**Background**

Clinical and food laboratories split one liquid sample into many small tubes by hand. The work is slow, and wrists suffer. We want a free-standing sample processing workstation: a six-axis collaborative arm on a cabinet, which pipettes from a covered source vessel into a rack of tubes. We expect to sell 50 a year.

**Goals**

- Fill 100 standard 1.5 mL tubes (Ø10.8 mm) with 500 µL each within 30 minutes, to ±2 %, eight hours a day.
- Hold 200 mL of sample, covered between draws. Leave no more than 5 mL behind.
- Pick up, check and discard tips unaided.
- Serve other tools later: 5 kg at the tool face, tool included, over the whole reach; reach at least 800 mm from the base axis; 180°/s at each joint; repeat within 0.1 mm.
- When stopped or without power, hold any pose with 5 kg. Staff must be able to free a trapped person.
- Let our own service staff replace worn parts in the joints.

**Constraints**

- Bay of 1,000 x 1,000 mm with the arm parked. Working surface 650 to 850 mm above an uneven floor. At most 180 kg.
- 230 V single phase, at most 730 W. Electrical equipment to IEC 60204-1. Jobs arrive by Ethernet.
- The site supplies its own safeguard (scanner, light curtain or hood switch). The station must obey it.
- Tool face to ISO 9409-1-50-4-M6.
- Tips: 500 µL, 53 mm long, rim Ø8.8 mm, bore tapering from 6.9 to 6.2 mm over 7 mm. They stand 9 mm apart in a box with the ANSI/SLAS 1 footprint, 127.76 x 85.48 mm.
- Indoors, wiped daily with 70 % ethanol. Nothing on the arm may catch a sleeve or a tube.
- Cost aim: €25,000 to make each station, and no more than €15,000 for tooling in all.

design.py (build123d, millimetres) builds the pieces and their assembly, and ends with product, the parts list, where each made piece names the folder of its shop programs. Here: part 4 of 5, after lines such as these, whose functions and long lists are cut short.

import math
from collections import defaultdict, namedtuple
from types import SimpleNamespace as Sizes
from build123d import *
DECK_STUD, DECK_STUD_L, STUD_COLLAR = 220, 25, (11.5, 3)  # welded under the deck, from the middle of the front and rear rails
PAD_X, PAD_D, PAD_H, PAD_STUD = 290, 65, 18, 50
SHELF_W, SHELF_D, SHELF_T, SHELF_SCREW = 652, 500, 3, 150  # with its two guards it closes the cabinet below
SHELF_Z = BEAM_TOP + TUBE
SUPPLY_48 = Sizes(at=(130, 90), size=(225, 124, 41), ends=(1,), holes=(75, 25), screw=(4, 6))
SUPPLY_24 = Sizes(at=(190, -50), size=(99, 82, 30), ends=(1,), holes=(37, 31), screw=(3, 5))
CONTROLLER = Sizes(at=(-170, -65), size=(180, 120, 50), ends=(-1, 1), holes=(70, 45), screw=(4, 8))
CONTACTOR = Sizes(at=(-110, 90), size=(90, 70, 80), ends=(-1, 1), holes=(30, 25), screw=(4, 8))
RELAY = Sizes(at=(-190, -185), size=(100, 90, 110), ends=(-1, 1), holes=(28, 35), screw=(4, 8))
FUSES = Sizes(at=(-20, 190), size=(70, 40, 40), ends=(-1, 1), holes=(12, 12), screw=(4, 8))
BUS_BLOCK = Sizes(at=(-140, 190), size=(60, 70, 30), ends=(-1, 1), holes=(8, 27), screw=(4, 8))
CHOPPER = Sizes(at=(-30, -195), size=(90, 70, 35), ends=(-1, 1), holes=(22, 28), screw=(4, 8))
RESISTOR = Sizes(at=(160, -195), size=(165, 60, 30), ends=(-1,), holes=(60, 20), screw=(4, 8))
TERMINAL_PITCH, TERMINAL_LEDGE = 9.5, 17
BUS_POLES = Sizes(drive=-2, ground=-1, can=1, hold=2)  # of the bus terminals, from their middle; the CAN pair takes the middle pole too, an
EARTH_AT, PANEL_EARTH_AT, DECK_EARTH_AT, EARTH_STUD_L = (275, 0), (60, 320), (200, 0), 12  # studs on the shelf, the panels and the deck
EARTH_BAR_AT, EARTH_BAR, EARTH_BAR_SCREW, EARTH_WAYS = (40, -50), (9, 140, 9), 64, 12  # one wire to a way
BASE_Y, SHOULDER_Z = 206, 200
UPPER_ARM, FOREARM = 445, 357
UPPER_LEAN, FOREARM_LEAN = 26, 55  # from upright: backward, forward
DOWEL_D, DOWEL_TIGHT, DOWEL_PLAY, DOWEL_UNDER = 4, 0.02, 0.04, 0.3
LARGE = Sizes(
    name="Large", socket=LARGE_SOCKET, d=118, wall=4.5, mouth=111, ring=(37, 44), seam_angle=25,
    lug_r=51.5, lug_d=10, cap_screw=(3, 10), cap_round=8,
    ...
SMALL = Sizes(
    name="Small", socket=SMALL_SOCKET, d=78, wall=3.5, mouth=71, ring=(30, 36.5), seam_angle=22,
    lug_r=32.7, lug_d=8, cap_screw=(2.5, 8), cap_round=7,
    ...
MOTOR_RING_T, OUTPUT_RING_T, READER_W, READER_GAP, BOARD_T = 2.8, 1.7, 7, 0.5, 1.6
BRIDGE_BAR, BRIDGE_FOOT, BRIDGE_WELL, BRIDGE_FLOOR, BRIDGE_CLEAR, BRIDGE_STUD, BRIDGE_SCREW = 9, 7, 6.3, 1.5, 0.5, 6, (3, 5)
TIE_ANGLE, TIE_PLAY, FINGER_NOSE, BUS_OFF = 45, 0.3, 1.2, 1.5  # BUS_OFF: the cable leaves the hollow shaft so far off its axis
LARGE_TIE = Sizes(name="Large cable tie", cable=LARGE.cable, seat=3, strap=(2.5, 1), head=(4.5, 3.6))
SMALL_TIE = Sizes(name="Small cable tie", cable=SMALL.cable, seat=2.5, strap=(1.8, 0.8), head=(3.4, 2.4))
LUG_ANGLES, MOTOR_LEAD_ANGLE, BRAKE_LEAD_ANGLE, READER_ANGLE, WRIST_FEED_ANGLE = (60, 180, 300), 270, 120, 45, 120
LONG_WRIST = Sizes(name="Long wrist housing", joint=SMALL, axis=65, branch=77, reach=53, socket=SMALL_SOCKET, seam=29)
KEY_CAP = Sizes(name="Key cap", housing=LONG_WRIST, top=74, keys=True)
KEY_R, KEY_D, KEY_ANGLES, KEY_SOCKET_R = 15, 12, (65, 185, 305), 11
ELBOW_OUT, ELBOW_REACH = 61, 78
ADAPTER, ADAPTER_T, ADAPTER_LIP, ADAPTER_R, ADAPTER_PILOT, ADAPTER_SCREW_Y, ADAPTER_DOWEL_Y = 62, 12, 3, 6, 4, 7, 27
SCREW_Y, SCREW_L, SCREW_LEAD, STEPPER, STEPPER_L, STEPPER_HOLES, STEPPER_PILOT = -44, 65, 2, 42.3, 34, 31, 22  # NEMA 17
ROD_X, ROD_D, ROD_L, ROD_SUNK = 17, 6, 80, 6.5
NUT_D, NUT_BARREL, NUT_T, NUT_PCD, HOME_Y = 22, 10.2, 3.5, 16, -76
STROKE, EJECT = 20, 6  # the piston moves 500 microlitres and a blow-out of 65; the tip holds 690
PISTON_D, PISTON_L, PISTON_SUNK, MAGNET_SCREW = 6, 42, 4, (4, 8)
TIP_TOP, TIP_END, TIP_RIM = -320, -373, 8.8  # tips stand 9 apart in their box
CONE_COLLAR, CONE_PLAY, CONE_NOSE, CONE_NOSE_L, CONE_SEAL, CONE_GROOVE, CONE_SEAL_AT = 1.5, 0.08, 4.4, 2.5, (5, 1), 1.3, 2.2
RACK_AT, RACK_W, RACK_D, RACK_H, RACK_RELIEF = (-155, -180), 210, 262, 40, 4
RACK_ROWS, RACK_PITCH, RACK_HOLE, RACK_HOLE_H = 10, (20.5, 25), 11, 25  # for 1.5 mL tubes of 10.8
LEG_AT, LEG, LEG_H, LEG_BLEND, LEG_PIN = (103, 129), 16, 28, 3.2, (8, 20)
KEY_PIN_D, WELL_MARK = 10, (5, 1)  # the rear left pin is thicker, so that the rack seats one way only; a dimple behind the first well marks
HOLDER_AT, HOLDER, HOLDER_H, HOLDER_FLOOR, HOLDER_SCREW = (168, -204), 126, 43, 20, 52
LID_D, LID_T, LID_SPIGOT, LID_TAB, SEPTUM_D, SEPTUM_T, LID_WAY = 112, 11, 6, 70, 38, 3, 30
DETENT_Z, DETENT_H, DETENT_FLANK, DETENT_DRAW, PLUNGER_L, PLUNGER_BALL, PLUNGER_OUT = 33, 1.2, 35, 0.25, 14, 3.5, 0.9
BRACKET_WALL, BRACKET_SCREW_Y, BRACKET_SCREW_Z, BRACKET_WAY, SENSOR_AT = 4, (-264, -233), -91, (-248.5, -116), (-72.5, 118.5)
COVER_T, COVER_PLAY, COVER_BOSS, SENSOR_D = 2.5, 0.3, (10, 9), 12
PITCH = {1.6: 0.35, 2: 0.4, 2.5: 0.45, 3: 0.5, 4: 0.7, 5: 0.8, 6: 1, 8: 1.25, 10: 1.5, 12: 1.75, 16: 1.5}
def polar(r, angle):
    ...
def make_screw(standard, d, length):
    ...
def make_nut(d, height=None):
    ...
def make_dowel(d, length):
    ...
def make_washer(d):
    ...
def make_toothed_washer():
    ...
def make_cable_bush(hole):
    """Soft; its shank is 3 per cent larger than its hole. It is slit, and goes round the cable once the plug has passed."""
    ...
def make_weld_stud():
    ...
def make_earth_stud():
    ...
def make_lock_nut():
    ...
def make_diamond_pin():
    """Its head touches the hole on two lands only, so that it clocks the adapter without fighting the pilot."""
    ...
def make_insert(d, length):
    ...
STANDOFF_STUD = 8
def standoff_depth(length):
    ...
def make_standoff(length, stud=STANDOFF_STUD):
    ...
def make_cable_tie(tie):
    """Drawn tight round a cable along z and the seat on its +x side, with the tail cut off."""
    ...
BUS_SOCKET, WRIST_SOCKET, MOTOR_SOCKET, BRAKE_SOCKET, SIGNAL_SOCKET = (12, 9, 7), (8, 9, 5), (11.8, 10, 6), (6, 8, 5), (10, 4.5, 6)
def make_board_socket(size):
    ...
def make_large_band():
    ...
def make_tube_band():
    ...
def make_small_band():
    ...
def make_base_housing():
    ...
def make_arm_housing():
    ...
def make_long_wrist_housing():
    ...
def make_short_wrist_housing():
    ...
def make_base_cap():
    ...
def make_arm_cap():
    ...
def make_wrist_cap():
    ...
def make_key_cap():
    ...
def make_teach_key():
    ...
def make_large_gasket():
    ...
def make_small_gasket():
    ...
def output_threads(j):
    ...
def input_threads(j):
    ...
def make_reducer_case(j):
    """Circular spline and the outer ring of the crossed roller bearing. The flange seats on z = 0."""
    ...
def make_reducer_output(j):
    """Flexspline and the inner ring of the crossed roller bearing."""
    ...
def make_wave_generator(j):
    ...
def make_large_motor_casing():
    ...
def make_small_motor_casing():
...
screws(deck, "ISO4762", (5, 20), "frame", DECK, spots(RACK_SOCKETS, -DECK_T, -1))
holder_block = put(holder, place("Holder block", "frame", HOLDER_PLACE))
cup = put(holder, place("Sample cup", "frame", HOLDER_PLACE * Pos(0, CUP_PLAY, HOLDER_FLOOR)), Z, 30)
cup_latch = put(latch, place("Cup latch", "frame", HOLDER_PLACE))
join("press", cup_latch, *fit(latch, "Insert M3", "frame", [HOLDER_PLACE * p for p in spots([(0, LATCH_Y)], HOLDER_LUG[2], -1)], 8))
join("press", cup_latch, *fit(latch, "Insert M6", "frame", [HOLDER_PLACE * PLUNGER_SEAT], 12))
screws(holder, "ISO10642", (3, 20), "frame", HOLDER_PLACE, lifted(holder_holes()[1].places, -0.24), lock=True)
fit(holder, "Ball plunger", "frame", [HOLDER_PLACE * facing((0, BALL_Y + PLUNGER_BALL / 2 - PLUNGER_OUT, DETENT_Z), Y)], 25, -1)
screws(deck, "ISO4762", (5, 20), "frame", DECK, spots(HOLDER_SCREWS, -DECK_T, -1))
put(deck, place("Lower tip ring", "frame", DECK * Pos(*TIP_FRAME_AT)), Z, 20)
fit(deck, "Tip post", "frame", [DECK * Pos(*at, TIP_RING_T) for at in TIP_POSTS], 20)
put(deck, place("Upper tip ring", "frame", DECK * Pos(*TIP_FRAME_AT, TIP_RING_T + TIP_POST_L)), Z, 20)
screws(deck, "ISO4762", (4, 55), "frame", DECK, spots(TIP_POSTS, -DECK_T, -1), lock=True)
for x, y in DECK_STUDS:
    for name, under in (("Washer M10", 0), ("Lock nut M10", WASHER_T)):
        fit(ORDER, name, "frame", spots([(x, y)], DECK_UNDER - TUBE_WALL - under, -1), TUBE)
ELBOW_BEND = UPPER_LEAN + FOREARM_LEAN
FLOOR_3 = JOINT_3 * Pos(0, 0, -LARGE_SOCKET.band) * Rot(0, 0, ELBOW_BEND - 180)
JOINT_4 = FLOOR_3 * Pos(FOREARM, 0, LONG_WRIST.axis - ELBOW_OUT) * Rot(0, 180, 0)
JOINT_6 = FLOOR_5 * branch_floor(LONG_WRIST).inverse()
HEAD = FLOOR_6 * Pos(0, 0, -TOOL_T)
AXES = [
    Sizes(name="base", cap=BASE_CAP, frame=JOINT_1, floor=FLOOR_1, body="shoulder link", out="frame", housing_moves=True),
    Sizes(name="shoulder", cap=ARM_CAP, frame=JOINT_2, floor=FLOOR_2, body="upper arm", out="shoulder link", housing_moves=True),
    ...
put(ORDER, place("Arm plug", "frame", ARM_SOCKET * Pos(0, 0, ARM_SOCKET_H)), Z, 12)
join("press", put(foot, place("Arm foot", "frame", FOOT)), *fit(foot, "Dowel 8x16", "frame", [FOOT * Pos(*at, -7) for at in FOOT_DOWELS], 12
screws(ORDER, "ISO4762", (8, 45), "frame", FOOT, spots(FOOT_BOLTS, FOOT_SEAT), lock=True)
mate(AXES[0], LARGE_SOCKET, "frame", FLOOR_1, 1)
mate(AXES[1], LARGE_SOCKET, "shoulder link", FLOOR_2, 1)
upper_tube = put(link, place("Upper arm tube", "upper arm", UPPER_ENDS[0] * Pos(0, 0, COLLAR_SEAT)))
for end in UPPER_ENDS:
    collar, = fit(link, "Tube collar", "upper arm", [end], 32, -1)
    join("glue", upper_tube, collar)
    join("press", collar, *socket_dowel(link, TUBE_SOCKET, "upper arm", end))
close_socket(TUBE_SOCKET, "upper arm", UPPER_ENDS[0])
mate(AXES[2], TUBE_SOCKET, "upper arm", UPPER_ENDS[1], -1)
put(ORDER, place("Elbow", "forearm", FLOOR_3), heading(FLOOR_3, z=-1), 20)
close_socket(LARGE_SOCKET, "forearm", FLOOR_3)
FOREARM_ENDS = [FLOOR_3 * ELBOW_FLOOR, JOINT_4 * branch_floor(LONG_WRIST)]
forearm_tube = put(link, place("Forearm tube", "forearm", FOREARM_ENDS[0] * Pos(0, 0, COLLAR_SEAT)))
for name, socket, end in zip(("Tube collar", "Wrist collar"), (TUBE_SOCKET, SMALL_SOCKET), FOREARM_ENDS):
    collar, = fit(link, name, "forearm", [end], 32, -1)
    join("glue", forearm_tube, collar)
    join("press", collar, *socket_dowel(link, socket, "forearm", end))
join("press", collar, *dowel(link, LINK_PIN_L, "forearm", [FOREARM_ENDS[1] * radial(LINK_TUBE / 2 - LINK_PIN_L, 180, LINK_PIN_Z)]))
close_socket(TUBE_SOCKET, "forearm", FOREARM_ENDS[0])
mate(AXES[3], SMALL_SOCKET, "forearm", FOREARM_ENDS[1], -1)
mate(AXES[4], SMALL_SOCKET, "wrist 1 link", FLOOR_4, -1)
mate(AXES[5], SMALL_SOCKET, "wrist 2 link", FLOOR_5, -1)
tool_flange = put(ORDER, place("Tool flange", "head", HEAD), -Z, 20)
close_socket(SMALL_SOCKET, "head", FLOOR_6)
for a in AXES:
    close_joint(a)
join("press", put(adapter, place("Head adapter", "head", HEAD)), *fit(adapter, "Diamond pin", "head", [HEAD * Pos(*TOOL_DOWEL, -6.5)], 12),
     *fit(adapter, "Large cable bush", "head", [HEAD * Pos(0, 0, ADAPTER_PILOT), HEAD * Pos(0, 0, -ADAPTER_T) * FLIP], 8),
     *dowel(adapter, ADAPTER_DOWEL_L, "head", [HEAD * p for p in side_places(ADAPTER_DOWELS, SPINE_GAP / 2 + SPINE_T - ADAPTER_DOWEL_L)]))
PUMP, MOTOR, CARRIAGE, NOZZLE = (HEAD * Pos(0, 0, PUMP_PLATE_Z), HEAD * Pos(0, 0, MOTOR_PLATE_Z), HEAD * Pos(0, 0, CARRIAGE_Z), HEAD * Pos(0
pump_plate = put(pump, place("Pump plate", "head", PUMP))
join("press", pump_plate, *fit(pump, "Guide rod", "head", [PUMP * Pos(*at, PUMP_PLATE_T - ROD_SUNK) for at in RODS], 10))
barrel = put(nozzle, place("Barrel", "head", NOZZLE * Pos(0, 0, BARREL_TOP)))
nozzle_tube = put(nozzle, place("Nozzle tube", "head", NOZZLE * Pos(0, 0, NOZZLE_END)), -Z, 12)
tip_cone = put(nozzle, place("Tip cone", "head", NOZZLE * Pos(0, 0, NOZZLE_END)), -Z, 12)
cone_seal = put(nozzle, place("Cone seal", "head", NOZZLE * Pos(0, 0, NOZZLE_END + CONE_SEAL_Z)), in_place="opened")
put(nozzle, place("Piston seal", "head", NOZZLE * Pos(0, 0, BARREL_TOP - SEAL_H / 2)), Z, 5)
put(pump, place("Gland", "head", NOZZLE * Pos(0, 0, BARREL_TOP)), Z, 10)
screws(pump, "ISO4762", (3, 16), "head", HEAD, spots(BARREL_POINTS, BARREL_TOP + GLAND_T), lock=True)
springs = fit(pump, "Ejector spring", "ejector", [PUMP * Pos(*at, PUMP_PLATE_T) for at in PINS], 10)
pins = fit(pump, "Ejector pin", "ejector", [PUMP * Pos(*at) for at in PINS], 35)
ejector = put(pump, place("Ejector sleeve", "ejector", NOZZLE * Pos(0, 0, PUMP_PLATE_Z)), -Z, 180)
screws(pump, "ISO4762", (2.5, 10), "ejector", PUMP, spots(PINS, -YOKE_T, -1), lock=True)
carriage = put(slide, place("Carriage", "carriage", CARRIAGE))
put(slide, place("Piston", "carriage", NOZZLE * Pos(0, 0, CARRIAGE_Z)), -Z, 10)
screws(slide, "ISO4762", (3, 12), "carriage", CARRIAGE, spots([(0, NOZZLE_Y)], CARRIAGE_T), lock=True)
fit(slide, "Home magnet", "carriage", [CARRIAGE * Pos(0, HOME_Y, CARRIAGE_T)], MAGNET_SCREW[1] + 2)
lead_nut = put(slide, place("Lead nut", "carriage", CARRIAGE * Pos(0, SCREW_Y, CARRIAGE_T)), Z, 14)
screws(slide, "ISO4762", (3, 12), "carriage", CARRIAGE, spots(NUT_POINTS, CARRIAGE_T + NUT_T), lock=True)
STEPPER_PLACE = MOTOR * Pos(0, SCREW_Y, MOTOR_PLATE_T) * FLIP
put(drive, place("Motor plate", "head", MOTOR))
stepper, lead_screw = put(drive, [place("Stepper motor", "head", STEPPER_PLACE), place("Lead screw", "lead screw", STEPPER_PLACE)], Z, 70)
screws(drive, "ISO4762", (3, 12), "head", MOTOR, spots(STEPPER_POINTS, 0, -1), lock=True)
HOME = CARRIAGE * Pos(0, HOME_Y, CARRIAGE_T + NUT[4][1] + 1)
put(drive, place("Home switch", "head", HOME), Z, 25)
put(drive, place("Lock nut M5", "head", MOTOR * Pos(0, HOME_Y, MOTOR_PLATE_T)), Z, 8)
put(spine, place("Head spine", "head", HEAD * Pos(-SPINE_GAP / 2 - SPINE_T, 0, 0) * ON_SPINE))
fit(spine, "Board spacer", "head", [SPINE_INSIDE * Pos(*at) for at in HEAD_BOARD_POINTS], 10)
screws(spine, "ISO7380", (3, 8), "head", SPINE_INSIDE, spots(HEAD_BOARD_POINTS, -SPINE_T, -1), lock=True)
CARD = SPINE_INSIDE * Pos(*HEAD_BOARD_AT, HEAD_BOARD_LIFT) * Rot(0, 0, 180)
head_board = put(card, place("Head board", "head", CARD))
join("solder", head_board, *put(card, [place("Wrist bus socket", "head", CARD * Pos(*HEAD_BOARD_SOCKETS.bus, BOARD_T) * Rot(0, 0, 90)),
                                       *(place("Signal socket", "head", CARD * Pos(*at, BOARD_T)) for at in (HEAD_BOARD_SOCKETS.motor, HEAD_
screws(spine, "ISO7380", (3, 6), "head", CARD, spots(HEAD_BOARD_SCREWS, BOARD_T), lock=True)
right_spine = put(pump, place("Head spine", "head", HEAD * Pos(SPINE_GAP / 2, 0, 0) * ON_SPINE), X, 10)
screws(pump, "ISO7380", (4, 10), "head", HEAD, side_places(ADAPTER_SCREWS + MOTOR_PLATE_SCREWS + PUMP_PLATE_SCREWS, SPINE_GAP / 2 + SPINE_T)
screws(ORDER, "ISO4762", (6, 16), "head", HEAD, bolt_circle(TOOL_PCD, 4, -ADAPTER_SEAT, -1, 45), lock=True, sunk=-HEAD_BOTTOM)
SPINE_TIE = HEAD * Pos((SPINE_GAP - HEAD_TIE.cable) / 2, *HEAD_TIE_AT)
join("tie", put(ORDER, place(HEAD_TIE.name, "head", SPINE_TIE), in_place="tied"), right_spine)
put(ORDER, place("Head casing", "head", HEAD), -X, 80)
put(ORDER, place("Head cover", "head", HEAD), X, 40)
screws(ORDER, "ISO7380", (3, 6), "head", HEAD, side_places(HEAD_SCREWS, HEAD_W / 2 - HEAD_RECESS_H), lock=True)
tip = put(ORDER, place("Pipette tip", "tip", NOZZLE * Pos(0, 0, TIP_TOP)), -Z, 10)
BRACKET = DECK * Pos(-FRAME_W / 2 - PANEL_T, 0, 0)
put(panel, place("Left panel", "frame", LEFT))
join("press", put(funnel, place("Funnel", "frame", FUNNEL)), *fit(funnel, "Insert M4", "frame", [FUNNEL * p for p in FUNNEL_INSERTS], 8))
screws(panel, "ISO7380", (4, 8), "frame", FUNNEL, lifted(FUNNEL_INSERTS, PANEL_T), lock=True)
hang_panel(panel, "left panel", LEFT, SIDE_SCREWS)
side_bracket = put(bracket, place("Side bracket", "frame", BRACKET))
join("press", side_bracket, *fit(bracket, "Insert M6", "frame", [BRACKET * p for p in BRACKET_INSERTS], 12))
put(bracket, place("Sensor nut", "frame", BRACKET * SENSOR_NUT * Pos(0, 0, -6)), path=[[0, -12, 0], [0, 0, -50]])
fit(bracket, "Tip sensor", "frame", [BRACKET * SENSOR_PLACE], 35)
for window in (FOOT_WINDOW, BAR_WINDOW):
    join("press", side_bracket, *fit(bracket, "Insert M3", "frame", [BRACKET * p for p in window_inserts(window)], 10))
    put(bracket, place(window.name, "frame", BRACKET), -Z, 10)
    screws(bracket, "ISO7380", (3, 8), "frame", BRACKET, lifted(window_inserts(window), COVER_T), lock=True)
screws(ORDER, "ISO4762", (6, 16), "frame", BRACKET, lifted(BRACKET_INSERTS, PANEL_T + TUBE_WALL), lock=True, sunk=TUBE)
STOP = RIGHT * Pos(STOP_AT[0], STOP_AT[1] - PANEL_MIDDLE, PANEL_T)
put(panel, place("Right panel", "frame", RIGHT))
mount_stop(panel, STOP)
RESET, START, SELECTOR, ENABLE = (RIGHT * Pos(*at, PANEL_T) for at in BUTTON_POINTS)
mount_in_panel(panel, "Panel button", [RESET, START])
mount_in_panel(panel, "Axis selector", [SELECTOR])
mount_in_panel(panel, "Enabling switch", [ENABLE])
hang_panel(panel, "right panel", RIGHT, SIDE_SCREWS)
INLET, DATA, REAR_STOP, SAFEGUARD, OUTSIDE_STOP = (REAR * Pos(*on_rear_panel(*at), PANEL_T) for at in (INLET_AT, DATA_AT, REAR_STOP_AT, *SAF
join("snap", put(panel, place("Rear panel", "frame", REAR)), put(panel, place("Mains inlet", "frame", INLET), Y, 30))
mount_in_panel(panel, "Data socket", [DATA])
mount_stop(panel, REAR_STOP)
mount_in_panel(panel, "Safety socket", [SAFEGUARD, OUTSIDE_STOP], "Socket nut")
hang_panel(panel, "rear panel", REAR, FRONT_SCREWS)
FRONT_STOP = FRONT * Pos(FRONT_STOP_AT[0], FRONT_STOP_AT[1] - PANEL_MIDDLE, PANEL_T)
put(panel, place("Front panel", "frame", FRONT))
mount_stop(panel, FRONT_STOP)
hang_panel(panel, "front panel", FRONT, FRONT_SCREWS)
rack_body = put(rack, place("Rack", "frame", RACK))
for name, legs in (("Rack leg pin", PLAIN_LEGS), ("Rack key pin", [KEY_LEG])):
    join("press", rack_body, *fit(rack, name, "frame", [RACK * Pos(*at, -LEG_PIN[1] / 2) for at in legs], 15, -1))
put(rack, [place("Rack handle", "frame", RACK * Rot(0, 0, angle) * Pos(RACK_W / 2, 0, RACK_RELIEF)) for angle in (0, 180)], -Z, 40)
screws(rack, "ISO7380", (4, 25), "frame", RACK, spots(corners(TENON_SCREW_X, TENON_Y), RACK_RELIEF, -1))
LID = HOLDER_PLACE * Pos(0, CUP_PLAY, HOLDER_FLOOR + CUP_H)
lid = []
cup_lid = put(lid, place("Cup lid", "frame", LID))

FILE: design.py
septum = put(lid, place("Septum", "frame", LID * Pos(0, 0, LID_T - SEPTUM_T)), Z, 12)
join("press", cup_lid, septum)
group(ORDER, "lid", lid, Z, 12)
join("rests", cup_lid, cup)


# ================================================================ cables
def via(body, frame, at, way):
    return [body, point(frame, *at), heading(frame, *way)]


def backward(run):
    return [[body, at, [-v for v in way]] for body, at, way in run[::-1]]


def shaft_run(a, wrists=False):
    """From the output flange through the hollow shaft to the board; wrists: to its fused socket."""
    j = a.cap.housing.joint
    frame, socket = (a.frame * Rot(0, 0, WRIST_FEED_ANGLE - 180), WRIST_SOCKET) if wrists else (a.frame, bus_socket(j)[1])
    bend, level, lean = 3 * j.cable, board_at(j) + BOARD_T + socket[2] / 2, 1 - math.sqrt(0.5)
    return [via(a.out, frame, (0, 0, -j.socket.band - 3), Z), via(a.out, frame, (0, 0, 20), Z), via(a.body, frame, (BUS_OFF, 0, level - bend), Z),
            via(a.body, frame, (BUS_OFF - bend * lean, 0, level - bend * lean), (-1, 0, 1)), via(a.body, frame, (BUS_OFF - bend, 0, level), -X)]


def branch_run(a):
    """From the board, down beside the motor casing and into the branch."""
    h, j = a.cap.housing, a.cap.housing.joint
    bend, level, x, lean = 3 * j.cable, board_at(j) + BOARD_T + bus_socket(j)[1][2] / 2, branch_way(j), 1 - math.sqrt(0.5)
    return [via(a.body, a.frame, at, way) for at, way in (
        ((x - bend, 0, level), X), ((x - bend * lean, 0, level - bend * lean), (1, 0, -1)), ((x, 0, level - bend), -Z), ((x, 0, h.axis + bend), -Z),
        ((x + bend * lean, 0, h.axis + bend * lean), (1, 0, -1)), ((x + bend, 0, h.axis), X))]


def head_run():
    """Through the tie on the spine, and round a half circle up into the plug."""
    x, _, z = point(SPINE_TIE.inverse() * CARD, HEAD_BOARD_SOCKETS.bus[0], HEAD_BOARD_SOCKETS.bus[1] + WRIST_SOCKET[1] / 2, BOARD_T + WRIST_SOCKET[2] / 2)
    return [via("head", SPINE_TIE, at, way) for at, way in (((0, 0, 0), -Z), ((0, 0, z), -Z), ((x / 2, 0, z + x / 2), -X), ((x, 0, z), Z))]


def lead_run(a, start, socket, size, d):
    """From the motor or the brake, out past the board's rim, and over it into the plug."""
    j, (r, angle) = a.cap.housing.joint, socket
    frame, bend, level, lean = a.frame * Rot(0, 0, angle), 3.8 * d, board_at(j) + BOARD_T + size[2] / 2, 1 - math.sqrt(0.5)
    rise = [((j.lead_r, 0, t), Z) for t in start]
    return [via(a.body, frame, at, way) for at, way in (
        *rise, ((j.lead_way, 0, level - bend), Z), ((j.lead_way - bend * lean, 0, level - bend * lean), (-1, 0, 1)), ((min(r + size[1] / 2, j.lead_way - bend), 0, level), -X))]


def joint_leads(a):
    j = a.cap.housing.joint
    where = board_sockets(j)
    motor = lead_run(a, (j.stack_at + j.stack + j.winding, j.brake_at + 2), where.motor, MOTOR_SOCKET, j.wire)
    brake = lead_run(a, (j.brake_at + j.brake[1],), where.brake, BRAKE_SOCKET, 1.1)
    return [*cores(j.wire, ("brown", "black", "grey"), motor), *cores(0.6, ("white", "yellow"), motor, 0.85 * j.wire, 60, 120), *cores(1.1, ("red", "blue"), brake)]


def cable(d, finish, through):
    return {"d": d, "finish": finish, "through": through}


def cores(d, colours, through, off=0, start=0, step=0):
    """One lead of each colour, side by side round the run; or so far off it, at these angles, between thicker ones."""
    last = Vector(through[0][2])
    side, leads = Plane(z_dir=last, origin=(0, 0, 0)).x_dir * (off or 0.55 * d / math.sin(math.pi / len(colours))), defaultdict(list)
    for body, at, way in through:
        turn = last.cross(Vector(way))
        if turn.length > 0.001:
            side = side.rotate(Axis((0, 0, 0), turn), last.get_angle(Vector(way)))
        last = Vector(way)
        for k, colour in enumerate(colours):
            leads[colour].append(via(body, HERE, Vector(at) + side.rotate(Axis((0, 0, 0), way), start + k * (step or 360 / len(colours))), way))
    return [cable(round(d, 2), f"{colour} plastic", run) for colour, run in leads.items()]


def fixed(d, finish, *points):
    return cable(d, finish, [via("frame", HERE, at, way) for at, way in points])


def terminal(unit, end, way):
    return unit.at[0] + end * (unit.size[0] / 2 - 6), unit.at[1] + way * TERMINAL_PITCH, SHELF_Z + SHELF_T + unit.size[2] / 2


def link_wire(d, finish, one, other, height):
    """A wire that rises from one terminal and comes down on another."""
    a, b = Vector(one), Vector(other)
    middle = (a + b) / 2
    return fixed(d, finish, (one, Z), ((middle.X, middle.Y, SHELF_Z + height), Vector(b.X - a.X, b.Y - a.Y, 0)), (other, -Z))


def inlet_tab(k):
    return point(INLET, *INLET_TABS[k], -32), -Y


def earth_way(k):
    return EARTH_BAR_AT[0], EARTH_BAR_AT[1] + (k - (EARTH_WAYS - 1) / 2) * TERMINAL_PITCH, SHELF_Z + SHELF_T + EARTH_BAR[2] + 2


def bonding_wire(k, stud):
    """From the earth bar, over the equipment, to a stud."""
    x, y, z = earth_way(k)
    return fixed(2.8, "green plastic", ((x, y, z), Z), ((x, y, z + 60), Z), (point(stud, z=50), heading(stud, z=-1)), (point(stud, z=EARTH_STUD_L), heading(stud, z=-1)))


def panel_wire(d, finish, fitting, depth, end):
    """From the back of a fitting in a panel, down to a terminal."""
    return fixed(d, finish, (point(fitting, z=-depth), heading(fitting, z=-1)), ((*end[:2], SHELF_Z + 150), -Z), (end, -Z))


KEY_PLUG = (*polar(*board_sockets(SMALL).keys), board_at(SMALL) + BOARD_T + SIGNAL_SOCKET[2])
# Rails and what they feed:
#   230 V, 3.2 A: inlet with two-pole switch and a slow 6.3 A fuse, to both supplies. The inlet's earth has a way of its own on the bar, as have both supplies, frame, shelf, deck and panels.
#     The minus of each supply has a way too (PELV, IEC 60204-1): all CAN nodes share one ground, and a rail that chafes through to the arm blows its fuse or shuts its supply down.
#   24 V, 2.2 A: control supply to the controller, which feeds the tip sensor, the start button and the safety relay, and takes its jobs from the Ethernet socket.
#     The relay is programmable and has two channels. It watches the three stop buttons, the socket for outside ones, the safeguard socket (which feeds a scanner, light curtain or hood switch, 0.4 A),
#     the enabling switch, the axis selector and the contactor's mirror contact. It drives the contactor's coil, and closes again only when the reset button is pressed.
#     Jobs run only while the safeguard is plugged in and clear; when it opens, the arm stops and is watched at rest. Both controllers of each joint report angle, speed and torque to the relay
#     over CAN. If the two differ, fall silent or pass a limit (250 mm/s and 140 N at the tool while the safeguard is open), it cuts both 48 V rails.
#   48 V drive rail, 12.5 A: motor supply, 15 A fuse, contactor, bus. It feeds the motors' bridges and the head's board (1 A fuse). The bus is 1.5 mm2 to the elbow, whose board
#     feeds the wrists' 0.7 mm2 through a 5 A fuse. Above 53 V the chopper burns what the motors return in the braking resistor, up to 410 W.
#     The resistor's thermal switch lies in series with the contactor's coil, and the chopper behind the contactor: if it fails short, the rail is cut at 150 C and stays off until it is reset.
#   48 V hold rail, 1.2 A: motor supply by a lead of its own, 2 A fuse, two contacts of the relay, bus. It alone feeds the six brake coils and the drive boards' logic and gate drivers, and no motor can feed it back:
#     a stop button closes the brakes and shuts the bridges off whatever the boards do, and nothing bridges the relay's contacts. A brake opens only while its own board has over 41 V
#     on the drive rail and both its controllers are commanded to open it, so a blown fuse or a fallen contactor closes it.
#     To free a person: reset, choose one axis, and hold the enabling switch. That brake alone opens, once its motor carries the weight, and the joint follows the hand at 10 degrees a second.
#     In a power cut the mains lead is plugged into the power pack, and the same way serves. The brakes can also be forced: they slip at 240 N m in the large joints and 40 in the wrists.
#   Each drive board takes the bus (both rails, ground, CAN pair) and passes it on. It drives its motor (three cores; 12.9 A at the large joints' peak, 4.2 A at the small ones'), cuts the current
#     back by the thermistors in the winding (two cores) and at the bridge, switches its brake (two cores), and carries its encoder reader. The last one reads the three keys.
#     The controller stores each joint's count of turns; braked, a joint runs on less than the half turn that its absolute encoder tells apart.
#   The head's board ends the bus; it drives the stepper (four cores) and reads the home switch (three cores).
# The bus is loose cores in a braid, free to twist, in seven lengths that are plugged at both ends. Ahead of each board's plug a glue-lined sleeve binds the cores, and a tie holds it
# to the cable bridge or the head's spine; the M12 plug has its own gland. Each length is cut 10 longer than its way, and drawn as one cable without that slack
CABLES = [
    fixed(2.8, "brown plastic", inlet_tab(0), (terminal(SUPPLY_48, 1, 4), -Z)),
    fixed(2.8, "blue plastic", inlet_tab(1), (terminal(SUPPLY_48, 1, 3), -Z)),
    fixed(2.8, "green plastic", inlet_tab(2), ((120, 170, 270), (-0.5, -1, 0)), (earth_way(EARTH_WAYS - 1), -Z)),
    link_wire(2.8, "brown plastic", terminal(SUPPLY_48, 1, 4), terminal(SUPPLY_24, 1, 2), 105),
    link_wire(2.8, "blue plastic", terminal(SUPPLY_48, 1, 3), terminal(SUPPLY_24, 1, 1), 90),
    link_wire(2.8, "green plastic", earth_way(EARTH_WAYS - 2), terminal(SUPPLY_48, 1, 2), 110),
    link_wire(2.8, "green plastic", earth_way(EARTH_WAYS - 3), terminal(SUPPLY_24, 1, 0), 90),
    link_wire(3.4, "green plastic", earth_way(EARTH_WAYS - 4), terminal(SUPPLY_48, 1, 1), 125),  # to its second minus terminal
    link_wire(2.8, "green plastic", earth_way(EARTH_WAYS - 5), terminal(SUPPLY_24, 1, -1), 105),  # to its minus
    *(bonding_wire(k, stud) for k, stud in enumerate(EARTH_STUDS)),
    *(link_wire(3.4, "red plastic", terminal(SUPPLY_48, 1, plus), terminal(FUSES, 1, way), 130) for plus, way in ((-3, -1), (-2, 1))),
    link_wire(3.4, "red plastic", terminal(FUSES, -1, -1), terminal(CONTACTOR, 1, 2), 110),
    link_wire(3.4, "red plastic", terminal(CONTACTOR, -1, 2), terminal(BUS_BLOCK, -1, BUS_POLES.drive), 110),
    link_wire(3.4, "black plastic", terminal(SUPPLY_48, 1, 0), terminal(BUS_BLOCK, 1, BUS_POLES.ground), 145),
    link_wire(2.2, "orange plastic", terminal(FUSES, -1, 1), terminal(RELAY, 1, -1), 170),
    link_wire(2.2, "orange plastic", terminal(RELAY, -1, 0), terminal(BUS_BLOCK, -1, BUS_POLES.hold), 170),
    link_wire(3.4, "red plastic", terminal(BUS_BLOCK, 1, BUS_POLES.drive), terminal(CHOPPER, -1, -1), 155),
    link_wire(3.4, "black plastic", terminal(BUS_BLOCK, 1, BUS_POLES.ground), terminal(CHOPPER, -1, 1), 170),
    *(link_wire(2.8, "white silicone", terminal(CHOPPER, 1, way), terminal(RESISTOR, -1, way), 60) for way in SIDES),
    link_wire(2.2, "white silicone", terminal(RELAY, 1, -3), terminal(RESISTOR, -1, -2), 120),  # the contactor's coil current, through the thermal switch
    link_wire(2.2, "white silicone", terminal(RESISTOR, -1, 2), terminal(CONTACTOR, 1, -2), 120),
    *(link_wire(2.2, finish, terminal(SUPPLY_24, 1, way), terminal(CONTROLLER, 1, way), 120) for finish, way in (("red plastic", -2), ("black plastic", -1))),
    link_wire(5, "grey plastic", terminal(CONTROLLER, -1, -5), terminal(RELAY, -1, 3), 125),
    link_wire(5, "grey plastic", terminal(RELAY, -1, 2), terminal(CONTACTOR, -1, -2), 190),
    link_wire(4, "violet plastic", terminal(RELAY, -1, 1), terminal(CONTROLLER, -1, 3), 145),
    link_wire(4, "violet plastic", terminal(CONTROLLER, -1, 4), terminal(BUS_BLOCK, -1, BUS_POLES.can), 130),
    *(panel_wire(5, "yellow plastic", button, 47, end) for button, end in ((STOP, terminal(RELAY, 1, -2)), (REAR_STOP, terminal(RELAY, -1, -3)), (FRONT_STOP, terminal(RELAY, 1, 3)))),
    *(panel_wire(5, "yellow plastic", socket, ARM_SOCKET_TAIL, terminal(RELAY, -1, way)) for socket, way in ((SAFEGUARD, -1), (OUTSIDE_STOP, -2))),
    *(panel_wire(4, "grey plastic", switch, BUTTON_DEPTH, terminal(RELAY, 1, way)) for way, switch in enumerate((RESET, SELECTOR, ENABLE))),
    panel_wire(4, "grey plastic", START, BUTTON_DEPTH, terminal(CONTROLLER, 1, 2)),
    panel_wire(5.5, "blue plastic", DATA, BUTTON_DEPTH, terminal(CONTROLLER, -1, 2)),
    cable(3, "black rubber", [via("frame", BRACKET, at, way) for at, way in (
        ((SENSOR_AT[0], -92, SENSOR_AT[1]), -Y), ((SENSOR_AT[0], -220, SENSOR_AT[1]), -Y), ((SENSOR_AT[0], BRACKET_WAY[0], 90), -Z), ((SENSOR_AT[0], BRACKET_WAY[0], -85), -Z),
        ((-40, *BRACKET_WAY), X), ((45, *BRACKET_WAY), X))] + [via("frame", HERE, terminal(CONTROLLER, -1, -3), -Z)]),
    fixed(LARGE.cable, "black rubber", (terminal(BUS_BLOCK, -1, 0), Z), (point(ARM_SOCKET, z=-120), Z), (point(ARM_SOCKET, z=-ARM_SOCKET_TAIL), Z)),
    cable(LARGE.cable, "black rubber", [via("frame", ARM_SOCKET, (0, 0, ARM_SOCKET_H + ARM_PLUG_L), Z), *shaft_run(AXES[0])]),
    cable(LARGE.cable, "black rubber", branch_run(AXES[0]) + shaft_run(AXES[1])[1:]),
    cable(LARGE.cable, "black rubber", branch_run(AXES[1]) + backward(branch_run(AXES[2]))),
    cable(SMALL.cable, "black rubber", [*backward(shaft_run(AXES[2], wrists=True)), via("forearm", FLOOR_3, (ELBOW_REACH * 0.3, 0, -ELBOW_OUT * 0.7), (1, 0, -0.8)),
                                        via("forearm", FOREARM_ENDS[0], (0, 0, 0), Z), *backward(branch_run(AXES[3]))]),
    cable(SMALL.cable, "black rubber", backward(shaft_run(AXES[3])) + backward(branch_run(AXES[4]))),
    cable(SMALL.cable, "black rubber", backward(shaft_run(AXES[4])) + backward(branch_run(AXES[5]))),
    cable(SMALL.cable, "black rubber", [*backward(shaft_run(AXES[5])), via("head", HEAD, (0, 0, -ADAPTER_T), -Z), *head_run()]),
    *(lead for a in AXES for lead in joint_leads(a)),
    *(lead for angle in KEY_ANGLES
      for lead in cores(0.8, ("white", "black"), [via("wrist 2 link", JOINT_6, at, -Z) for at in ((*polar(KEY_R, angle), LONG_WRIST.axis + KEY_CAP.top - 8.5), KEY_PLUG)])),
    *cores(1.1, ("black", "white", "red", "blue"), [via("head", STEPPER_PLACE, (8, -STEPPER / 2, 6 - STEPPER_L), -Y), via("head", HEAD, (8, 4, -42), Y),
                                                    via("head", CARD, (*HEAD_BOARD_SOCKETS.motor, BOARD_T + SIGNAL_SOCKET[2]), -Z)]),
    *cores(0.9, ("brown", "blue", "black"), [via("head", HOME, (0, 0, HOME_SWITCH_L), Z), via("head", HEAD, (0, HOME_Y, -45), Z), via("head", HEAD, (0, -62, -31), Y), via("head", HEAD, (8, -22, -28), (0.4, 1, 0.3)),
                                             via("head", HEAD, (12, 4, -21), Y), via("head", CARD, (*HEAD_BOARD_SOCKETS.home, BOARD_T + SIGNAL_SOCKET[2]), -Z)]),
]


def aim(x, y, z):
    """The angles that hold the pipette upright with its tip at this point over the deck."""
    tip_x, tip_y, tip_z = point(NOZZLE, z=TIP_END)
    _, wrist_y, wrist_z = point(JOINT_4)
    ahead = math.sqrt(x ** 2 + (y - BASE_Y) ** 2 - tip_x ** 2)
    turn = math.atan2(y - BASE_Y, x) - math.atan2(-ahead, tip_x)
    out, up = ahead - (wrist_y - tip_y), z + wrist_z - tip_z - SHOULDER_Z
    bend = math.acos((out ** 2 + up ** 2 - UPPER_ARM ** 2 - FOREARM ** 2) / (2 * UPPER_ARM * FOREARM))
    lean = math.atan2(out, up) - math.atan2(FOREARM * math.sin(bend), UPPER_ARM + FOREARM * math.cos(bend))
    shoulder, elbow = math.degrees(lean) + UPPER_LEAN, math.degrees(bend) - ELBOW_BEND
    return {"base": round((math.degrees(turn) + 180) % 360 - 180, 2), "shoulder": round(shoulder, 2), "elbow": round(elbow, 2), "wrist 1": round(shoulder + elbow, 2)}


DISPENSE = -360 * STROKE / SCREW_LEAD
DRAW = round(-360 * 500 / (math.pi / 4 * PISTON_D ** 2) / SCREW_LEAD)  # 500 microlitres
WELL = (RACK_AT[0] + RACK_PITCH[0] / 2, RACK_AT[1] - 2.5 * RACK_PITCH[1])
SHOW = [
    {"move": {**aim(*HOLDER_AT, 100), "lead screw": DRAW}, "seconds": 1.6},
    {"move": aim(*HOLDER_AT, 36), "seconds": 0.5},  # through the septum, to 2 above the cup's sump
    {"move": {"lead screw": 0}, "seconds": 1.5},
    {"move": aim(*HOLDER_AT, 110), "seconds": 0.5},
    {"move": aim(*WELL, 100), "seconds": 0.8},
    {"move": aim(*WELL, 58), "seconds": 0.4},  # into the well
    {"move": {"lead screw": DISPENSE}, "seconds": 1.6},
    {"move": aim(*WELL, 100), "seconds": 0.4},
    {"move": {**aim(*WELL, 260), "wrist 2": 25, "wrist 3": 90}, "seconds": 0.9},
    {"move": {**{a.name: 0 for a in AXES}, "lead screw": 0}, "seconds": 1.6},
]


# ================================================================ pieces
ARM_PAINT, PANEL_PAINT, FIXTURE_GREY, DARK = "#8c8c8c paint", "#a2a2a2 paint", "#9c9c9c plastic", "#4c4c4c plastic"
AL, CAST, STEEL, STAINLESS, ACETAL = "aluminium 6061-T6", "aluminium A356", "mild steel S235", "stainless steel 304", "acetal (POM)"


def made(material, finish, *names):
    return {name: {"folder": name.lower().replace(" ", "_"), "material": material, "finish": finish} for name in names}


def bought(name, material, finish, grams, threads=(), **words):
    return {"bought": name, "material": material, "finish": finish, "grams": grams, **({"threads": list(threads)} if threads else {}), **words}


def tapped(holes):
    return [{"male": False, "d": holes.d, "pitch": PITCH[holes.d], "from": point(p), "to": point(p, z=-holes.depth)} for p in holes.places]


def thread(male, d, pitch, start, end):
    return [{"male": male, "d": d, "pitch": pitch, "from": [0, 0, start], "to": [0, 0, end]}]


def bought_standoff(length, stud):
    return bought(f"hexagon standoff M3 x {length}, male and female, with thread lock", "brass", "nickel", round(0.2 * length, 1),
                  thread(True, 3, 0.5, 0, -stud) + thread(False, 3, 0.5, length, length - standoff_depth(length)))


def joint_pieces(j, reducer, motor, bearing, tail_bearing, washer, brake, grams):
    case, output, generator, stator, windings, rotor, coil, disc, spring, tail = grams
    return {f"{j.name} {name}": entry for name, entry in {
        "reducer case": bought(reducer, "alloy steel", "grey steel", case),
        "reducer output": bought(reducer, "bearing steel", "bright steel", output, tapped(output_threads(j))),
        "wave generator": bought(reducer, "alloy steel", "bright steel", generator, tapped(input_threads(j))),
        "motor stator": bought(motor, "laminated silicon steel", "steel", stator),
        "motor windings": bought(motor, "copper, potted", "copper", windings),
        "motor rotor": bought(motor, "steel ring with neodymium magnets", "nickel", rotor),
        "bearing outer ring": bearing(0.6),
        "bearing inner ring": bearing(0.4),
        "tail bearing outer ring": bought(tail_bearing, "bearing steel", "bright steel", round(0.6 * tail, 1)),
        "tail bearing inner ring": bought(tail_bearing, "bearing steel", "bright steel", round(0.4 * tail, 1)),
        "wave washer": bought(washer, "spring steel", "blackened steel", spring),
        "brake body": bought(brake, STEEL, "zinc steel", coil),
        "brake disc": bought(brake, "steel hub, disc with linings", "black", disc),
        "standoff": bought_standoff(j.standoff, STANDOFF_STUD),
        "bridge standoff": bought_standoff(j.bridge_lift, BRIDGE_STUD),
        "cable bush": bought(f"slit push-in cable grommet for a hole of {j.tube[0] - 2 * j.tube[1]:g}", "rubber NBR", "black rubber", round(j.tube[0] ** 2 / 350, 1)),
        "motor encoder ring": bought(f"absolute encoder magnet ring {j.motor_ring[1]} x {j.motor_ring[0]}, 19 bit", "bonded ferrite on steel", "black", j.motor_ring[1] // 5),
        "output encoder ring": bought(f"absolute encoder magnet ring {j.output_ring} x {j.tube[0]}, 19 bit", "bonded ferrite on steel", "black", j.output_ring // 8),
        "encoder reader": bought(f"absolute magnetic encoder reader for two rings to {j.motor_ring[1]}, 3.3 V, SPI", "glass-epoxy", "black plastic", j.motor_ring[1] // 25 * 0.2),
    }.items()}


STEPPER_UNIT = "lead screw stepper motor NEMA 17 x 34, Tr8 x 2, 65 long, 1 A"
STOP_UNIT = "emergency stop switch M22, red mushroom 40, twist release, two opening contacts 24 V 3 A"
PIECES = {
    **made(STEEL, PANEL_PAINT, "Base beam", *FRAME_TUBES, "Backing plate"),
    **made("steel DC01", PANEL_PAINT, "Front panel", "Rear panel", "Left panel", "Right panel"),
    **made(STEEL, "zinc steel", "Shelf"),
    **made("steel DC01", "zinc steel", "Shelf guard"),
    **made(STEEL, "#e6e6e6 paint", "Deck"),
    **made(CAST, ARM_PAINT, "Base housing", "Arm housing", "Long wrist housing", "Short wrist housing", "Elbow"),
    **made(AL, ARM_PAINT, "Arm foot", "Tube collar", "Wrist collar", "Upper arm tube", "Forearm tube", "Tool flange"),
    **made("PA12", ARM_PAINT, "Base cap", "Arm cap", "Wrist cap", "Key cap"),
    **made("rubber NBR", "#858585 rubber", "Large band", "Tube band", "Small band"),
    **made("foam", "#707070 rubber", "Large gasket", "Small gasket"),
    **made(AL, "aluminium", *(f"{j.name} {name}" for j in (LARGE, SMALL) for name in ("motor casing", "output flange", "output shaft"))),
    **made("steel C45", "blackened steel", "Large rotor shaft", "Small rotor shaft", "Large bearing spacer", "Small bearing spacer"),
    **made("brass C360", "brass", "Large encoder hub", "Small encoder hub"),
    **made("FR4", "green", "Large drive board", "Small drive board", "Head board"),
    **made(AL, "white paint", "Head adapter"),
    **made(AL, "aluminium", "Head spine", "Motor plate", "Pump plate"),
    **made("stainless steel 303", "stainless steel", "Piston", "Barrel", "Tip cone", "Ejector pin"),
    **made(STAINLESS, "stainless steel", "Nozzle tube", "Ejector spring"),
    **made(ACETAL, "white plastic", "Carriage", "Gland"),
    **made("PA12", "white plastic", "Ejector sleeve", "Large cable bridge", "Elbow cable bridge", "Small cable bridge"),
    **made("PA12", FIXTURE_GREY, "Head casing", "Head cover", "Rack handle"),
    **made(ACETAL, FIXTURE_GREY, "Rack", "Holder block", "Cup lid"),
    **made(ACETAL, "#dcdcdc plastic", "Rack socket", "Rack key socket", "Sample cup"),
    **made(AL, PANEL_PAINT, "Lower tip ring", "Upper tip ring"),
    **made(AL, "aluminium", "Tip post"),
    **made("PA12", DARK, "Side bracket", "Bracket cover", "Sensor cover", "Funnel", "Cup latch"),
    **joint_pieces(LARGE, "strain wave reducer, hollow unit 25, 100 to 1, 67 N m, bore 29, flange 110", "frameless torque motor 85 x 13, bore 51, 1.4 N m at 9.2 A and 2400 rpm, 48 V, with thermistor",
                   lambda share: bought("thin section bearing 50 x 65 x 7, radial, 6.1 kN", "bearing steel", "bright steel", round(52 * share)),
                   "thin section bearing 30 x 42 x 7, radial, 2.9 kN, shielded", "wave spring washer 64.6 x 58 x 0.5, 4 high when free, 80 N at 2",
                   "spring-applied brake 2.4 N m, 48 V 11 W, bore 50 with flats 48, 88 x 18", (1360, 420, 200, 164, 168, 120, 440, 60, 2.5, 25)),

    **joint_pieces(SMALL, "strain wave reducer, hollow unit 14, 100 to 1, 7.8 N m, bore 14, flange 70, input M2", "frameless torque motor 50 x 14, bore 26, 0.42 N m at 4.4 A and 3800 rpm, 48 V, with thermistor",
                   lambda share: {"bought": "BEARING 6805"},
                   "thin section bearing 15.875 x 22.225 x 4, radial, 0.9 kN, shielded", "wave spring washer 36.6 x 31 x 0.4, 3 high when free, 40 N at 1.5",
                   "spring-applied brake 0.4 N m, 48 V 5 W, bore 25 with flats 24, 54 x 10", (500, 140, 60, 69, 43, 49, 90, 15, 0.9, 4)),
    **{tie.name: bought(f"cable tie {tie.strap[0]} x {length}, heat stabilised", "PA6", "black plastic", grams) for tie, length, grams in ((LARGE_TIE, 100, 0.2), (SMALL_TIE, 71, 0.1), (HEAD_TIE, 100, 0.1))},
    "Bus socket": bought("board socket and keyed plug, 2 x 3 poles at 3 mm, 13 A", "PA6", "black plastic", 2),
    "Wrist bus socket": bought("board socket and keyed plug, 2 x 4 poles at 2 mm, 3 A each", "PA6", "white plastic", 0.8),
    "Motor socket": bought("board socket and keyed plug, 3 poles of 13 A and 2 for signals", "PA6", "black plastic", 1.5),
    "Brake socket": bought("board socket and keyed plug, 2 poles, 2 A", "PA6", "white plastic", 0.4),
    "Signal socket": bought("board socket and keyed plug, 4 poles, 2 A", "PA6", "white plastic", 0.6),
    "Teach key": bought("flat push button 12 mm, smooth body, 24 V 50 mA", "PC", "#5a5a5a plastic", 1.5),
    "Stepper motor": bought(STEPPER_UNIT, "laminated steel, aluminium", "black paint", 214, tapped(stepper_threads())),
    "Lead screw": bought(STEPPER_UNIT, STAINLESS, "rolled steel", 25, thread(True, 8, SCREW_LEAD, 3, SCREW_L)),
    "Lead nut": bought("lead screw nut Tr8 x 2, flanged", "brass", "brass", 14, thread(False, 8, SCREW_LEAD, -10, NUT_T + 1.5)),
    "Home switch": bought("Hall effect home switch M5 x 25, 3.3 to 24 V", STAINLESS, "stainless steel", 4, thread(True, 5, PITCH[5], 0, HOME_SWITCH_L)),
    "Home magnet": bought("hexagon screw M4 x 8 with a magnet in its head", STAINLESS, "stainless steel", 1.8, thread(True, 4, PITCH[4], 0, -MAGNET_SCREW[1])),
    "Piston seal": {"bought": "ORING 6x1.5", "material": "rubber FKM"},
    "Cone seal": {"bought": "ORING {}x{}".format(*CONE_SEAL), "material": "rubber FKM"},
    "Pipette tip": bought("disposable pipette tip, 500 microlitres, 53 long", "PP", "white plastic", 0.6),
    "Board spacer": bought(f"hexagon standoff M3 x {HEAD_BOARD_LIFT}, tapped through", "brass", "nickel", 2.4, thread(False, 3, 0.5, 0, HEAD_BOARD_LIFT)),
    "Guide rod": {"bought": f"ISO2338 {ROD_D}x{ROD_L}"},
    "Diamond pin": bought("diamond locating pin 6 x 12, shank m6, head f7", "bearing steel", "bright steel", 2.2),
    **{f"Dowel {size}": {"bought": f"ISO2338 {size}"} for size in ("8x16", "4x6", "4x10", "4x16")},
    "Rack leg pin": bought("grooved pin {} x {}, ISO 8741".format(*LEG_PIN), STAINLESS, "stainless steel", 7.8),
    "Rack key pin": bought(f"grooved pin {KEY_PIN_D} x {LEG_PIN[1]}, ISO 8741", STAINLESS, "stainless steel", 12),
    "Insert M3": {"bought": "INSERT M3x5"},
    "Insert M4": {"bought": "INSERT M4x6"},
    "Insert M6": {"bought": "INSERT M6x10"},
    "Earth nut M4": {"bought": "ISO4032 M4"},
    "Weld stud": bought("weld stud M10 x 25, ISO 13918 RD", STEEL, "steel", 15, thread(True, 10, PITCH[10], -4, -DECK_STUD_L)),
    "Earth stud": bought("weld stud M4 x 12, ISO 13918 PT, steel 4.8, copper plated", STEEL, "copper plated steel", 1, thread(True, 4, PITCH[4], 1, EARTH_STUD_L)),
    "Earth bar": bought("earth terminal bar, 12 ways, 9 x 9 x 140", "brass", "brass", 82, tapped(earth_bar_threads())),
    "Toothed washer M4": bought("toothed lock washer DIN 6797 A 4.3", "spring steel", "zinc steel", 0.1),
    "Washer M10": {"bought": "ISO7089 M10"},
    "Lock nut M5": {"bought": "ISO4032 M5"},
    "Lock nut M10": {"bought": "ISO7040 M10"},
    "Nut M12": {"bought": "ISO4032 M12"},
    "Thin nut M12": {"bought": "ISO4035 M12"},
    "Levelling foot": bought("levelling foot M12 x 50, base 65, rubber pad, 500 kg", "steel, PA6, rubber", DARK, 130, thread(True, 12, PITCH[12], PAD_H + 5, PAD_H + PAD_STUD)),
    "Arm socket": bought("circular connector M12 L, 5 pins, panel socket with thread M16 x 1.5, 63 V, 16 A", "nickel brass", "nickel", 22,
                         thread(True, 16, PITCH[16], 0, -10) + thread(False, 12, 1, ARM_SOCKET_H, ARM_SOCKET_H - ARM_PLUG_THREAD - 2)),
    "Arm plug": bought("circular connector M12 L, 5 pins, cable plug, 63 V, 16 A", "nickel brass, PUR", "black plastic", 20, thread(True, 12, 1, 0, -ARM_PLUG_THREAD)),
    "Motor supply": bought("enclosed power supply 48 V 600 W, 12.5 A, 225 x 124 x 41", "aluminium", "aluminium", 950, tapped(equipment_threads(SUPPLY_48))),
    "Control supply": bought("enclosed power supply 24 V 50 W, 2.2 A, 99 x 82 x 30", "aluminium", "aluminium", 230, tapped(equipment_threads(SUPPLY_24))),
    "Controller": bought("industrial computer with Ethernet, CAN, inputs and outputs, 24 V 25 W", "aluminium", "black paint", 1100, tapped(equipment_threads(CONTROLLER))),
    "Safety contactor": bought("contactor with mirror contact, 60 V DC 25 A, coil 24 V", "PA6", "grey plastic", 600, tapped(equipment_threads(CONTACTOR))),
    "Safety relay": bought("programmable two-channel safety relay, 20 inputs, CANopen Safety, monitored reset, three contact paths 60 V DC 2 A, 24 V 6 W", "PA6", "yellow plastic", 520,
                           tapped(equipment_threads(RELAY))),
    "Fuse block": bought("two-way fuse block with cover, 58 V DC, blade fuses 15 A and 2 A", "PA6", "black plastic", 60, tapped(equipment_threads(FUSES))),
    "Bus terminals": bought("terminal block, 6 poles, 250 V 20 A", "PA6", "grey plastic", 70, tapped(equipment_threads(BUS_BLOCK))),
    "Brake chopper": bought("brake chopper (shunt regulator) for 48 V DC, set to 53 V, 10 A", "aluminium", "aluminium", 150, tapped(equipment_threads(CHOPPER))),
    "Braking resistor": bought("aluminium-housed braking resistor 6.8 ohm 200 W, 165 x 60 x 30, with thermal switch that opens at 150 C", "aluminium", "aluminium", 490, tapped(equipment_threads(RESISTOR))),
    "Panel button": bought("lit push button for a 22 mm hole, one closing contact 60 V DC 2 A, lamp 24 V", STAINLESS, "stainless steel", 34, thread(True, 22, 1, 0, -BUTTON_THREAD)),
    "Enabling switch": bought("three-position enabling switch with guard collar for a 22 mm hole, two contacts 24 V 1 A", "PA6", "black plastic", 30, thread(True, 22, 1, 0, -BUTTON_THREAD)),
    "Axis selector": bought("coded selector switch for a 22 mm hole, off and six positions, 24 V 0.1 A", "PA6", "black plastic", 30, thread(True, 22, 1, 0, -BUTTON_THREAD)),
    "Safety socket": bought("circular connector M12 A, 8 pins, panel socket with thread M16 x 1.5, 30 V, 2 A", "nickel brass", "nickel", 22, thread(True, 16, PITCH[16], 0, -10)),
    "Socket nut": bought("panel nut M16 x 1.5", "nickel brass", "nickel", 3, thread(False, 16, PITCH[16], 0, PANEL_NUT_T)),
    "Data socket": bought("RJ45 panel feed-through for a 22 mm hole, Cat 6", "PA6", "black plastic", 15, thread(True, 22, 1, 0, -BUTTON_THREAD)),
    "Panel nut": bought("panel nut M22 x 1", "nickel brass", "nickel", 5, thread(False, 22, 1, 0, PANEL_NUT_T)),
    "Mains inlet": bought("mains entry module C14 with two-pole switch and fuse, 250 V 10 A, for 1.5 sheet", "PA6", "black plastic", 20),
    "Emergency stop button": bought(STOP_UNIT, "PA6", "red plastic", 28, thread(True, 22, 1.5, 0, -13)),
    "Stop button nut": bought("fixing ring M22 x 1.5", "PA6", "grey plastic", 4, thread(False, 22, 1.5, 0, 6)),
    "Stop button contacts": bought(STOP_UNIT, "PA6", "grey plastic", 28),
    "Tip sensor": bought("photoelectric tip sensor M12 x 1, 24 V, range 100", "PBT-GF30", "black plastic", 12, thread(True, SENSOR_D, 1, 0, -30)),
    "Sensor nut": {"bought": "ISO4035 M12x1"},
    "Ball plunger": bought("ball plunger M6 x 14, slot, steel, 7 to 14 N, with thread lock", "steel", "blackened steel", 2, thread(True, 6, PITCH[6], 0, -PLUNGER_L)),
    "Septum": bought("pre-slit plug septum 38, for a neck of 30", "silicone", "white silicone", 5),
    **{name: {"bought": "{} M{}x{}".format(*kind), "finish": "zinc steel"} for name, kind in STANDARD.items()},
}


def copies(name, shape=None):
    shape = shape or make_screw(*STANDARD[name])
    return [location * shape for location in PLACES[name]]


if __name__ == "__main__":
    assembly = Compound(children=[
        *copies("Base beam", make_base_beam()),  # Base beam
        *copies("Tie rail", make_tie_rail()),  # Tie rail
        *copies("Left post", make_left_post()),  # Left post
        *copies("Right post", make_right_post()),  # Right post
        *copies("Low rail", make_low_rail()),  # Low rail
        *copies("Side rail", make_side_rail()),  # Side rail
        *copies("Front rail", make_front_rail()),  # Front rail
        *copies("Bracket rail", make_bracket_rail()),  # Bracket rail
        *copies("Arm rail", make_arm_rail()),  # Arm rail
        *copies("Backing plate", make_backing_plate()),  # Backing plate
        *copies("Earth stud", make_earth_stud()),  # Earth stud
        *copies("Toothed washer M4", make_toothed_washer()),  # Toothed washer M4
        *copies("Earth nut M4", make_nut(4)),  # Earth nut M4
        *copies("Arm socket", make_arm_socket()),  # Arm socket
        *copies("Arm plug", make_arm_plug()),  # Arm plug
        *copies("Levelling foot", make_levelling_foot()),  # Levelling foot
        *copies("Thin nut M12", make_nut(12, 6)),  # Thin nut M12
        *copies("Nut M12", make_nut(12)),  # Nut M12
        *copies("Shelf", make_shelf()),  # Shelf
        *copies("Shelf guard", make_shelf_guard()),  # Shelf guard
        *copies("Motor supply", make_equipment(SUPPLY_48)),  # Motor supply
        *copies("Control supply", make_equipment(SUPPLY_24)),  # Control supply
        *copies("Controller", make_equipment(CONTROLLER)),  # Controller
        *copies("Safety contactor", make_equipment(CONTACTOR)),  # Safety contactor
        *copies("Safety relay", make_equipment(RELAY)),  # Safety relay
        *copies("Fuse block", make_equipment(FUSES)),  # Fuse block
        *copies("Bus terminals", make_equipment(BUS_BLOCK)),  # Bus terminals
        *copies("Brake chopper", make_equipment(CHOPPER)),  # Brake chopper
        *copies("Braking resistor", make_equipment(RESISTOR)),  # Braking resistor
        *copies("Earth bar", make_earth_bar()),  # Earth bar
        *copies("Deck", make_deck()),  # Deck
        *copies("Weld stud", make_weld_stud()),  # Weld stud
        *copies("Rack socket", make_rack_socket()),  # Rack socket
        *copies("Rack key socket", make_rack_key_socket()),  # Rack key socket
        *copies("Holder block", make_holder_block()),  # Holder block
        *copies("Sample cup", make_sample_cup()),  # Sample cup
        *copies("Cup latch", make_cup_latch()),  # Cup latch
        *copies("Insert M3", make_insert(3, 5)),  # Insert M3
        *copies("Insert M6", make_insert(6, 10)),  # Insert M6
        *copies("Ball plunger", make_ball_plunger()),  # Ball plunger
        *copies("Lower tip ring", make_lower_tip_ring()),  # Lower tip ring
        *copies("Tip post", make_tip_post()),  # Tip post
        *copies("Upper tip ring", make_upper_tip_ring()),  # Upper tip ring
        *copies("Washer M10", make_washer(10)),  # Washer M10
        *copies("Lock nut M10", make_lock_nut()),  # Lock nut M10
        *copies("Arm foot", make_arm_foot()),  # Arm foot
        *copies("Dowel 8x16", make_dowel(8, 16)),  # Dowel 8x16
        *copies("Dowel 4x6", make_dowel(DOWEL_D, 6)),  # Dowel 4x6
        *copies("Dowel 4x10", make_dowel(DOWEL_D, 10)),  # Dowel 4x10
        *copies("Dowel 4x16", make_dowel(DOWEL_D, 16)),  # Dowel 4x16
        *copies("Large reducer output", make_reducer_output(LARGE)),  # Large reducer output
        *copies("Large wave generator", make_wave_generator(LARGE)),  # Large wave generator
        *copies("Large reducer case", make_reducer_case(LARGE)),  # Large reducer case
        *copies("Large rotor shaft", make_large_rotor_shaft()),  # Large rotor shaft
        *copies("Large motor rotor", make_rotor(LARGE)),  # Large motor rotor
        *copies("Large motor casing", make_large_motor_casing()),  # Large motor casing
        *copies("Large bearing spacer", make_large_bearing_spacer()),  # Large bearing spacer
        *copies("Large bearing outer ring", make_bearing_outer(*LARGE.bearing)),  # Large bearing outer ring
        *copies("Large bearing inner ring", make_bearing_inner(*LARGE.bearing)),  # Large bearing inner ring
        *copies("Large wave washer", make_wave_washer(LARGE)),  # Large wave washer
        *copies("Large tail bearing outer ring", make_bearing_outer(*LARGE.tail_bearing)),  # Large tail bearing outer ring
        *copies("Large tail bearing inner ring", make_bearing_inner(*LARGE.tail_bearing)),  # Large tail bearing inner ring
        *copies("Large motor stator", make_stator(LARGE)),  # Large motor stator
        *copies("Large motor windings", make_windings(LARGE)),  # Large motor windings
        *copies("Large brake body", make_brake_body(LARGE)),  # Large brake body
        *copies("Large brake disc", make_brake_disc(LARGE)),  # Large brake disc
        *copies("Large encoder hub", make_large_encoder_hub()),  # Large encoder hub
        *copies("Large standoff", make_standoff(LARGE.standoff)),  # Large standoff
        *copies("Large motor encoder ring", make_motor_ring(LARGE)),  # Large motor encoder ring
        *copies("Base housing", make_base_housing()),  # Base housing
        *copies("Large output flange", make_large_output_flange()),  # Large output flange
        *copies("Large output shaft", make_large_output_shaft()),  # Large output shaft
        *copies("Large cable bush", make_cable_bush(LARGE.tube[0] - 2 * LARGE.tube[1])),  # Large cable bush
        *copies("Large output encoder ring", make_output_ring(LARGE)),  # Large output encoder ring
        *copies("Large drive board", make_large_drive_board()),  # Large drive board
        *copies("Bus socket", make_board_socket(BUS_SOCKET)),  # Bus socket
        *copies("Wrist bus socket", make_board_socket(WRIST_SOCKET)),  # Wrist bus socket
        *copies("Motor socket", make_board_socket(MOTOR_SOCKET)),  # Motor socket
        *copies("Brake socket", make_board_socket(BRAKE_SOCKET)),  # Brake socket
        *copies("Large encoder reader", make_encoder_reader(LARGE)),  # Large encoder reader
        *copies("Large gasket", make_large_gasket()),  # Large gasket
        *copies("Base cap", make_base_cap()),  # Base cap
        *copies("Large band", make_large_band()),  # Large band
        *copies("Arm housing", make_arm_housing()),  # Arm housing
        *copies("Arm cap", make_arm_cap()),  # Arm cap
        *copies("Upper arm tube", make_upper_arm_tube()),  # Upper arm tube
        *copies("Tube collar", make_tube_collar()),  # Tube collar
        *copies("Tube band", make_tube_band()),  # Tube band
        *copies("Elbow", make_elbow()),  # Elbow
        *copies("Forearm tube", make_forearm_tube()),  # Forearm tube
        *copies("Wrist collar", make_wrist_collar()),  # Wrist collar
        *copies("Small reducer output", make_reducer_output(SMALL)),  # Small reducer output
        *copies("Small wave generator", make_wave_generator(SMALL)),  # Small wave generator
        *copies("Small reducer case", make_reducer_case(SMALL)),  # Small reducer case
        *copies("Small rotor shaft", make_small_rotor_shaft()),  # Small rotor shaft
        *copies("Small motor rotor", make_rotor(SMALL)),  # Small motor rotor
        *copies("Small motor casing", make_small_motor_casing()),  # Small motor casing
        *copies("Small bearing spacer", make_small_bearing_spacer()),  # Small bearing spacer
        *copies("Small bearing outer ring", make_bearing_outer(*SMALL.bearing)),  # Small bearing outer ring
        *copies("Small bearing inner ring", make_bearing_inner(*SMALL.bearing)),  # Small bearing inner ring
        *copies("Small wave washer", make_wave_washer(SMALL)),  # Small wave washer
        *copies("Small tail bearing outer ring", make_bearing_outer(*SMALL.tail_bearing)),  # Small tail bearing outer ring
        *copies("Small tail bearing inner ring", make_bearing_inner(*SMALL.tail_bearing)),  # Small tail bearing inner ring
        *copies("Small motor stator", make_stator(SMALL)),  # Small motor stator
        *copies("Small motor windings", make_windings(SMALL)),  # Small motor windings
        *copies("Small brake body", make_brake_body(SMALL)),  # Small brake body
        *copies("Small brake disc", make_brake_disc(SMALL)),  # Small brake disc
        *copies("Small encoder hub", make_small_encoder_hub()),  # Small encoder hub
        *copies("Small standoff", make_standoff(SMALL.standoff)),  # Small standoff
        *copies("Small motor encoder ring", make_motor_ring(SMALL)),  # Small motor encoder ring
        *copies("Long wrist housing", make_long_wrist_housing()),  # Long wrist housing
        *copies("Small output flange", make_small_output_flange()),  # Small output flange
        *copies("Small output shaft", make_small_output_shaft()),  # Small output shaft
        *copies("Small cable bush", make_cable_bush(SMALL.tube[0] - 2 * SMALL.tube[1])),  # Small cable bush
        *copies("Small output encoder ring", make_output_ring(SMALL)),  # Small output encoder ring
        *copies("Small drive board", make_small_drive_board()),  # Small drive board
        *copies("Signal socket", make_board_socket(SIGNAL_SOCKET)),  # Signal socket
        *copies("Small encoder reader", make_encoder_reader(SMALL)),  # Small encoder reader
        *copies("Large bridge standoff", make_standoff(LARGE.bridge_lift, BRIDGE_STUD)),  # Large bridge standoff
        *copies("Small bridge standoff", make_standoff(SMALL.bridge_lift, BRIDGE_STUD)),  # Small bridge standoff
        *copies("Large cable bridge", make_large_cable_bridge()),  # Large cable bridge
        *copies("Elbow cable bridge", make_elbow_cable_bridge()),  # Elbow cable bridge
        *copies("Small cable bridge", make_small_cable_bridge()),  # Small cable bridge
        *copies("Large cable tie", make_cable_tie(LARGE_TIE)),  # Large cable tie
        *copies("Small cable tie", make_cable_tie(SMALL_TIE)),  # Small cable tie
        *copies("Head cable tie", make_cable_tie(HEAD_TIE)),  # Head cable tie
        *copies("Small gasket", make_small_gasket()),  # Small gasket
        *copies("Wrist cap", make_wrist_cap()),  # Wrist cap
        *copies("Small band", make_small_band()),  # Small band
        *copies("Short wrist housing", make_short_wrist_housing()),  # Short wrist housing
        *copies("Key cap", make_key_cap()),  # Key cap
        *copies("Teach key", make_teach_key()),  # Teach key
        *copies("Tool flange", make_tool_flange()),  # Tool flange
        *copies("Head adapter", make_head_adapter()),  # Head adapter
        *copies("Diamond pin", make_diamond_pin()),  # Diamond pin
        *copies("Pump plate", make_pump_plate()),  # Pump plate
        *copies("Guide rod", make_dowel(ROD_D, ROD_L)),  # Guide rod
        *copies("Barrel", make_barrel()),  # Barrel
        *copies("Nozzle tube", make_nozzle_tube()),  # Nozzle tube
        *copies("Tip cone", make_tip_cone()),  # Tip cone
        *copies("Piston seal", make_o_ring(PISTON_D, 1.5)),  # Piston seal
        *copies("Cone seal", make_o_ring(*CONE_SEAL)),  # Cone seal
        *copies("Gland", make_gland()),  # Gland
        *copies("Ejector spring", make_ejector_spring()),  # Ejector spring
        *copies("Ejector pin", make_ejector_pin()),  # Ejector pin
        *copies("Ejector sleeve", make_ejector_sleeve()),  # Ejector sleeve
        *copies("Carriage", make_carriage()),  # Carriage

        *copies("Piston", make_piston()),  # Piston
        *copies("Home magnet", make_home_magnet()),  # Home magnet
        *copies("Lead nut", make_lead_nut()),  # Lead nut
        *copies("Motor plate", make_motor_plate()),  # Motor plate
        *copies("Stepper motor", make_stepper()),  # Stepper motor
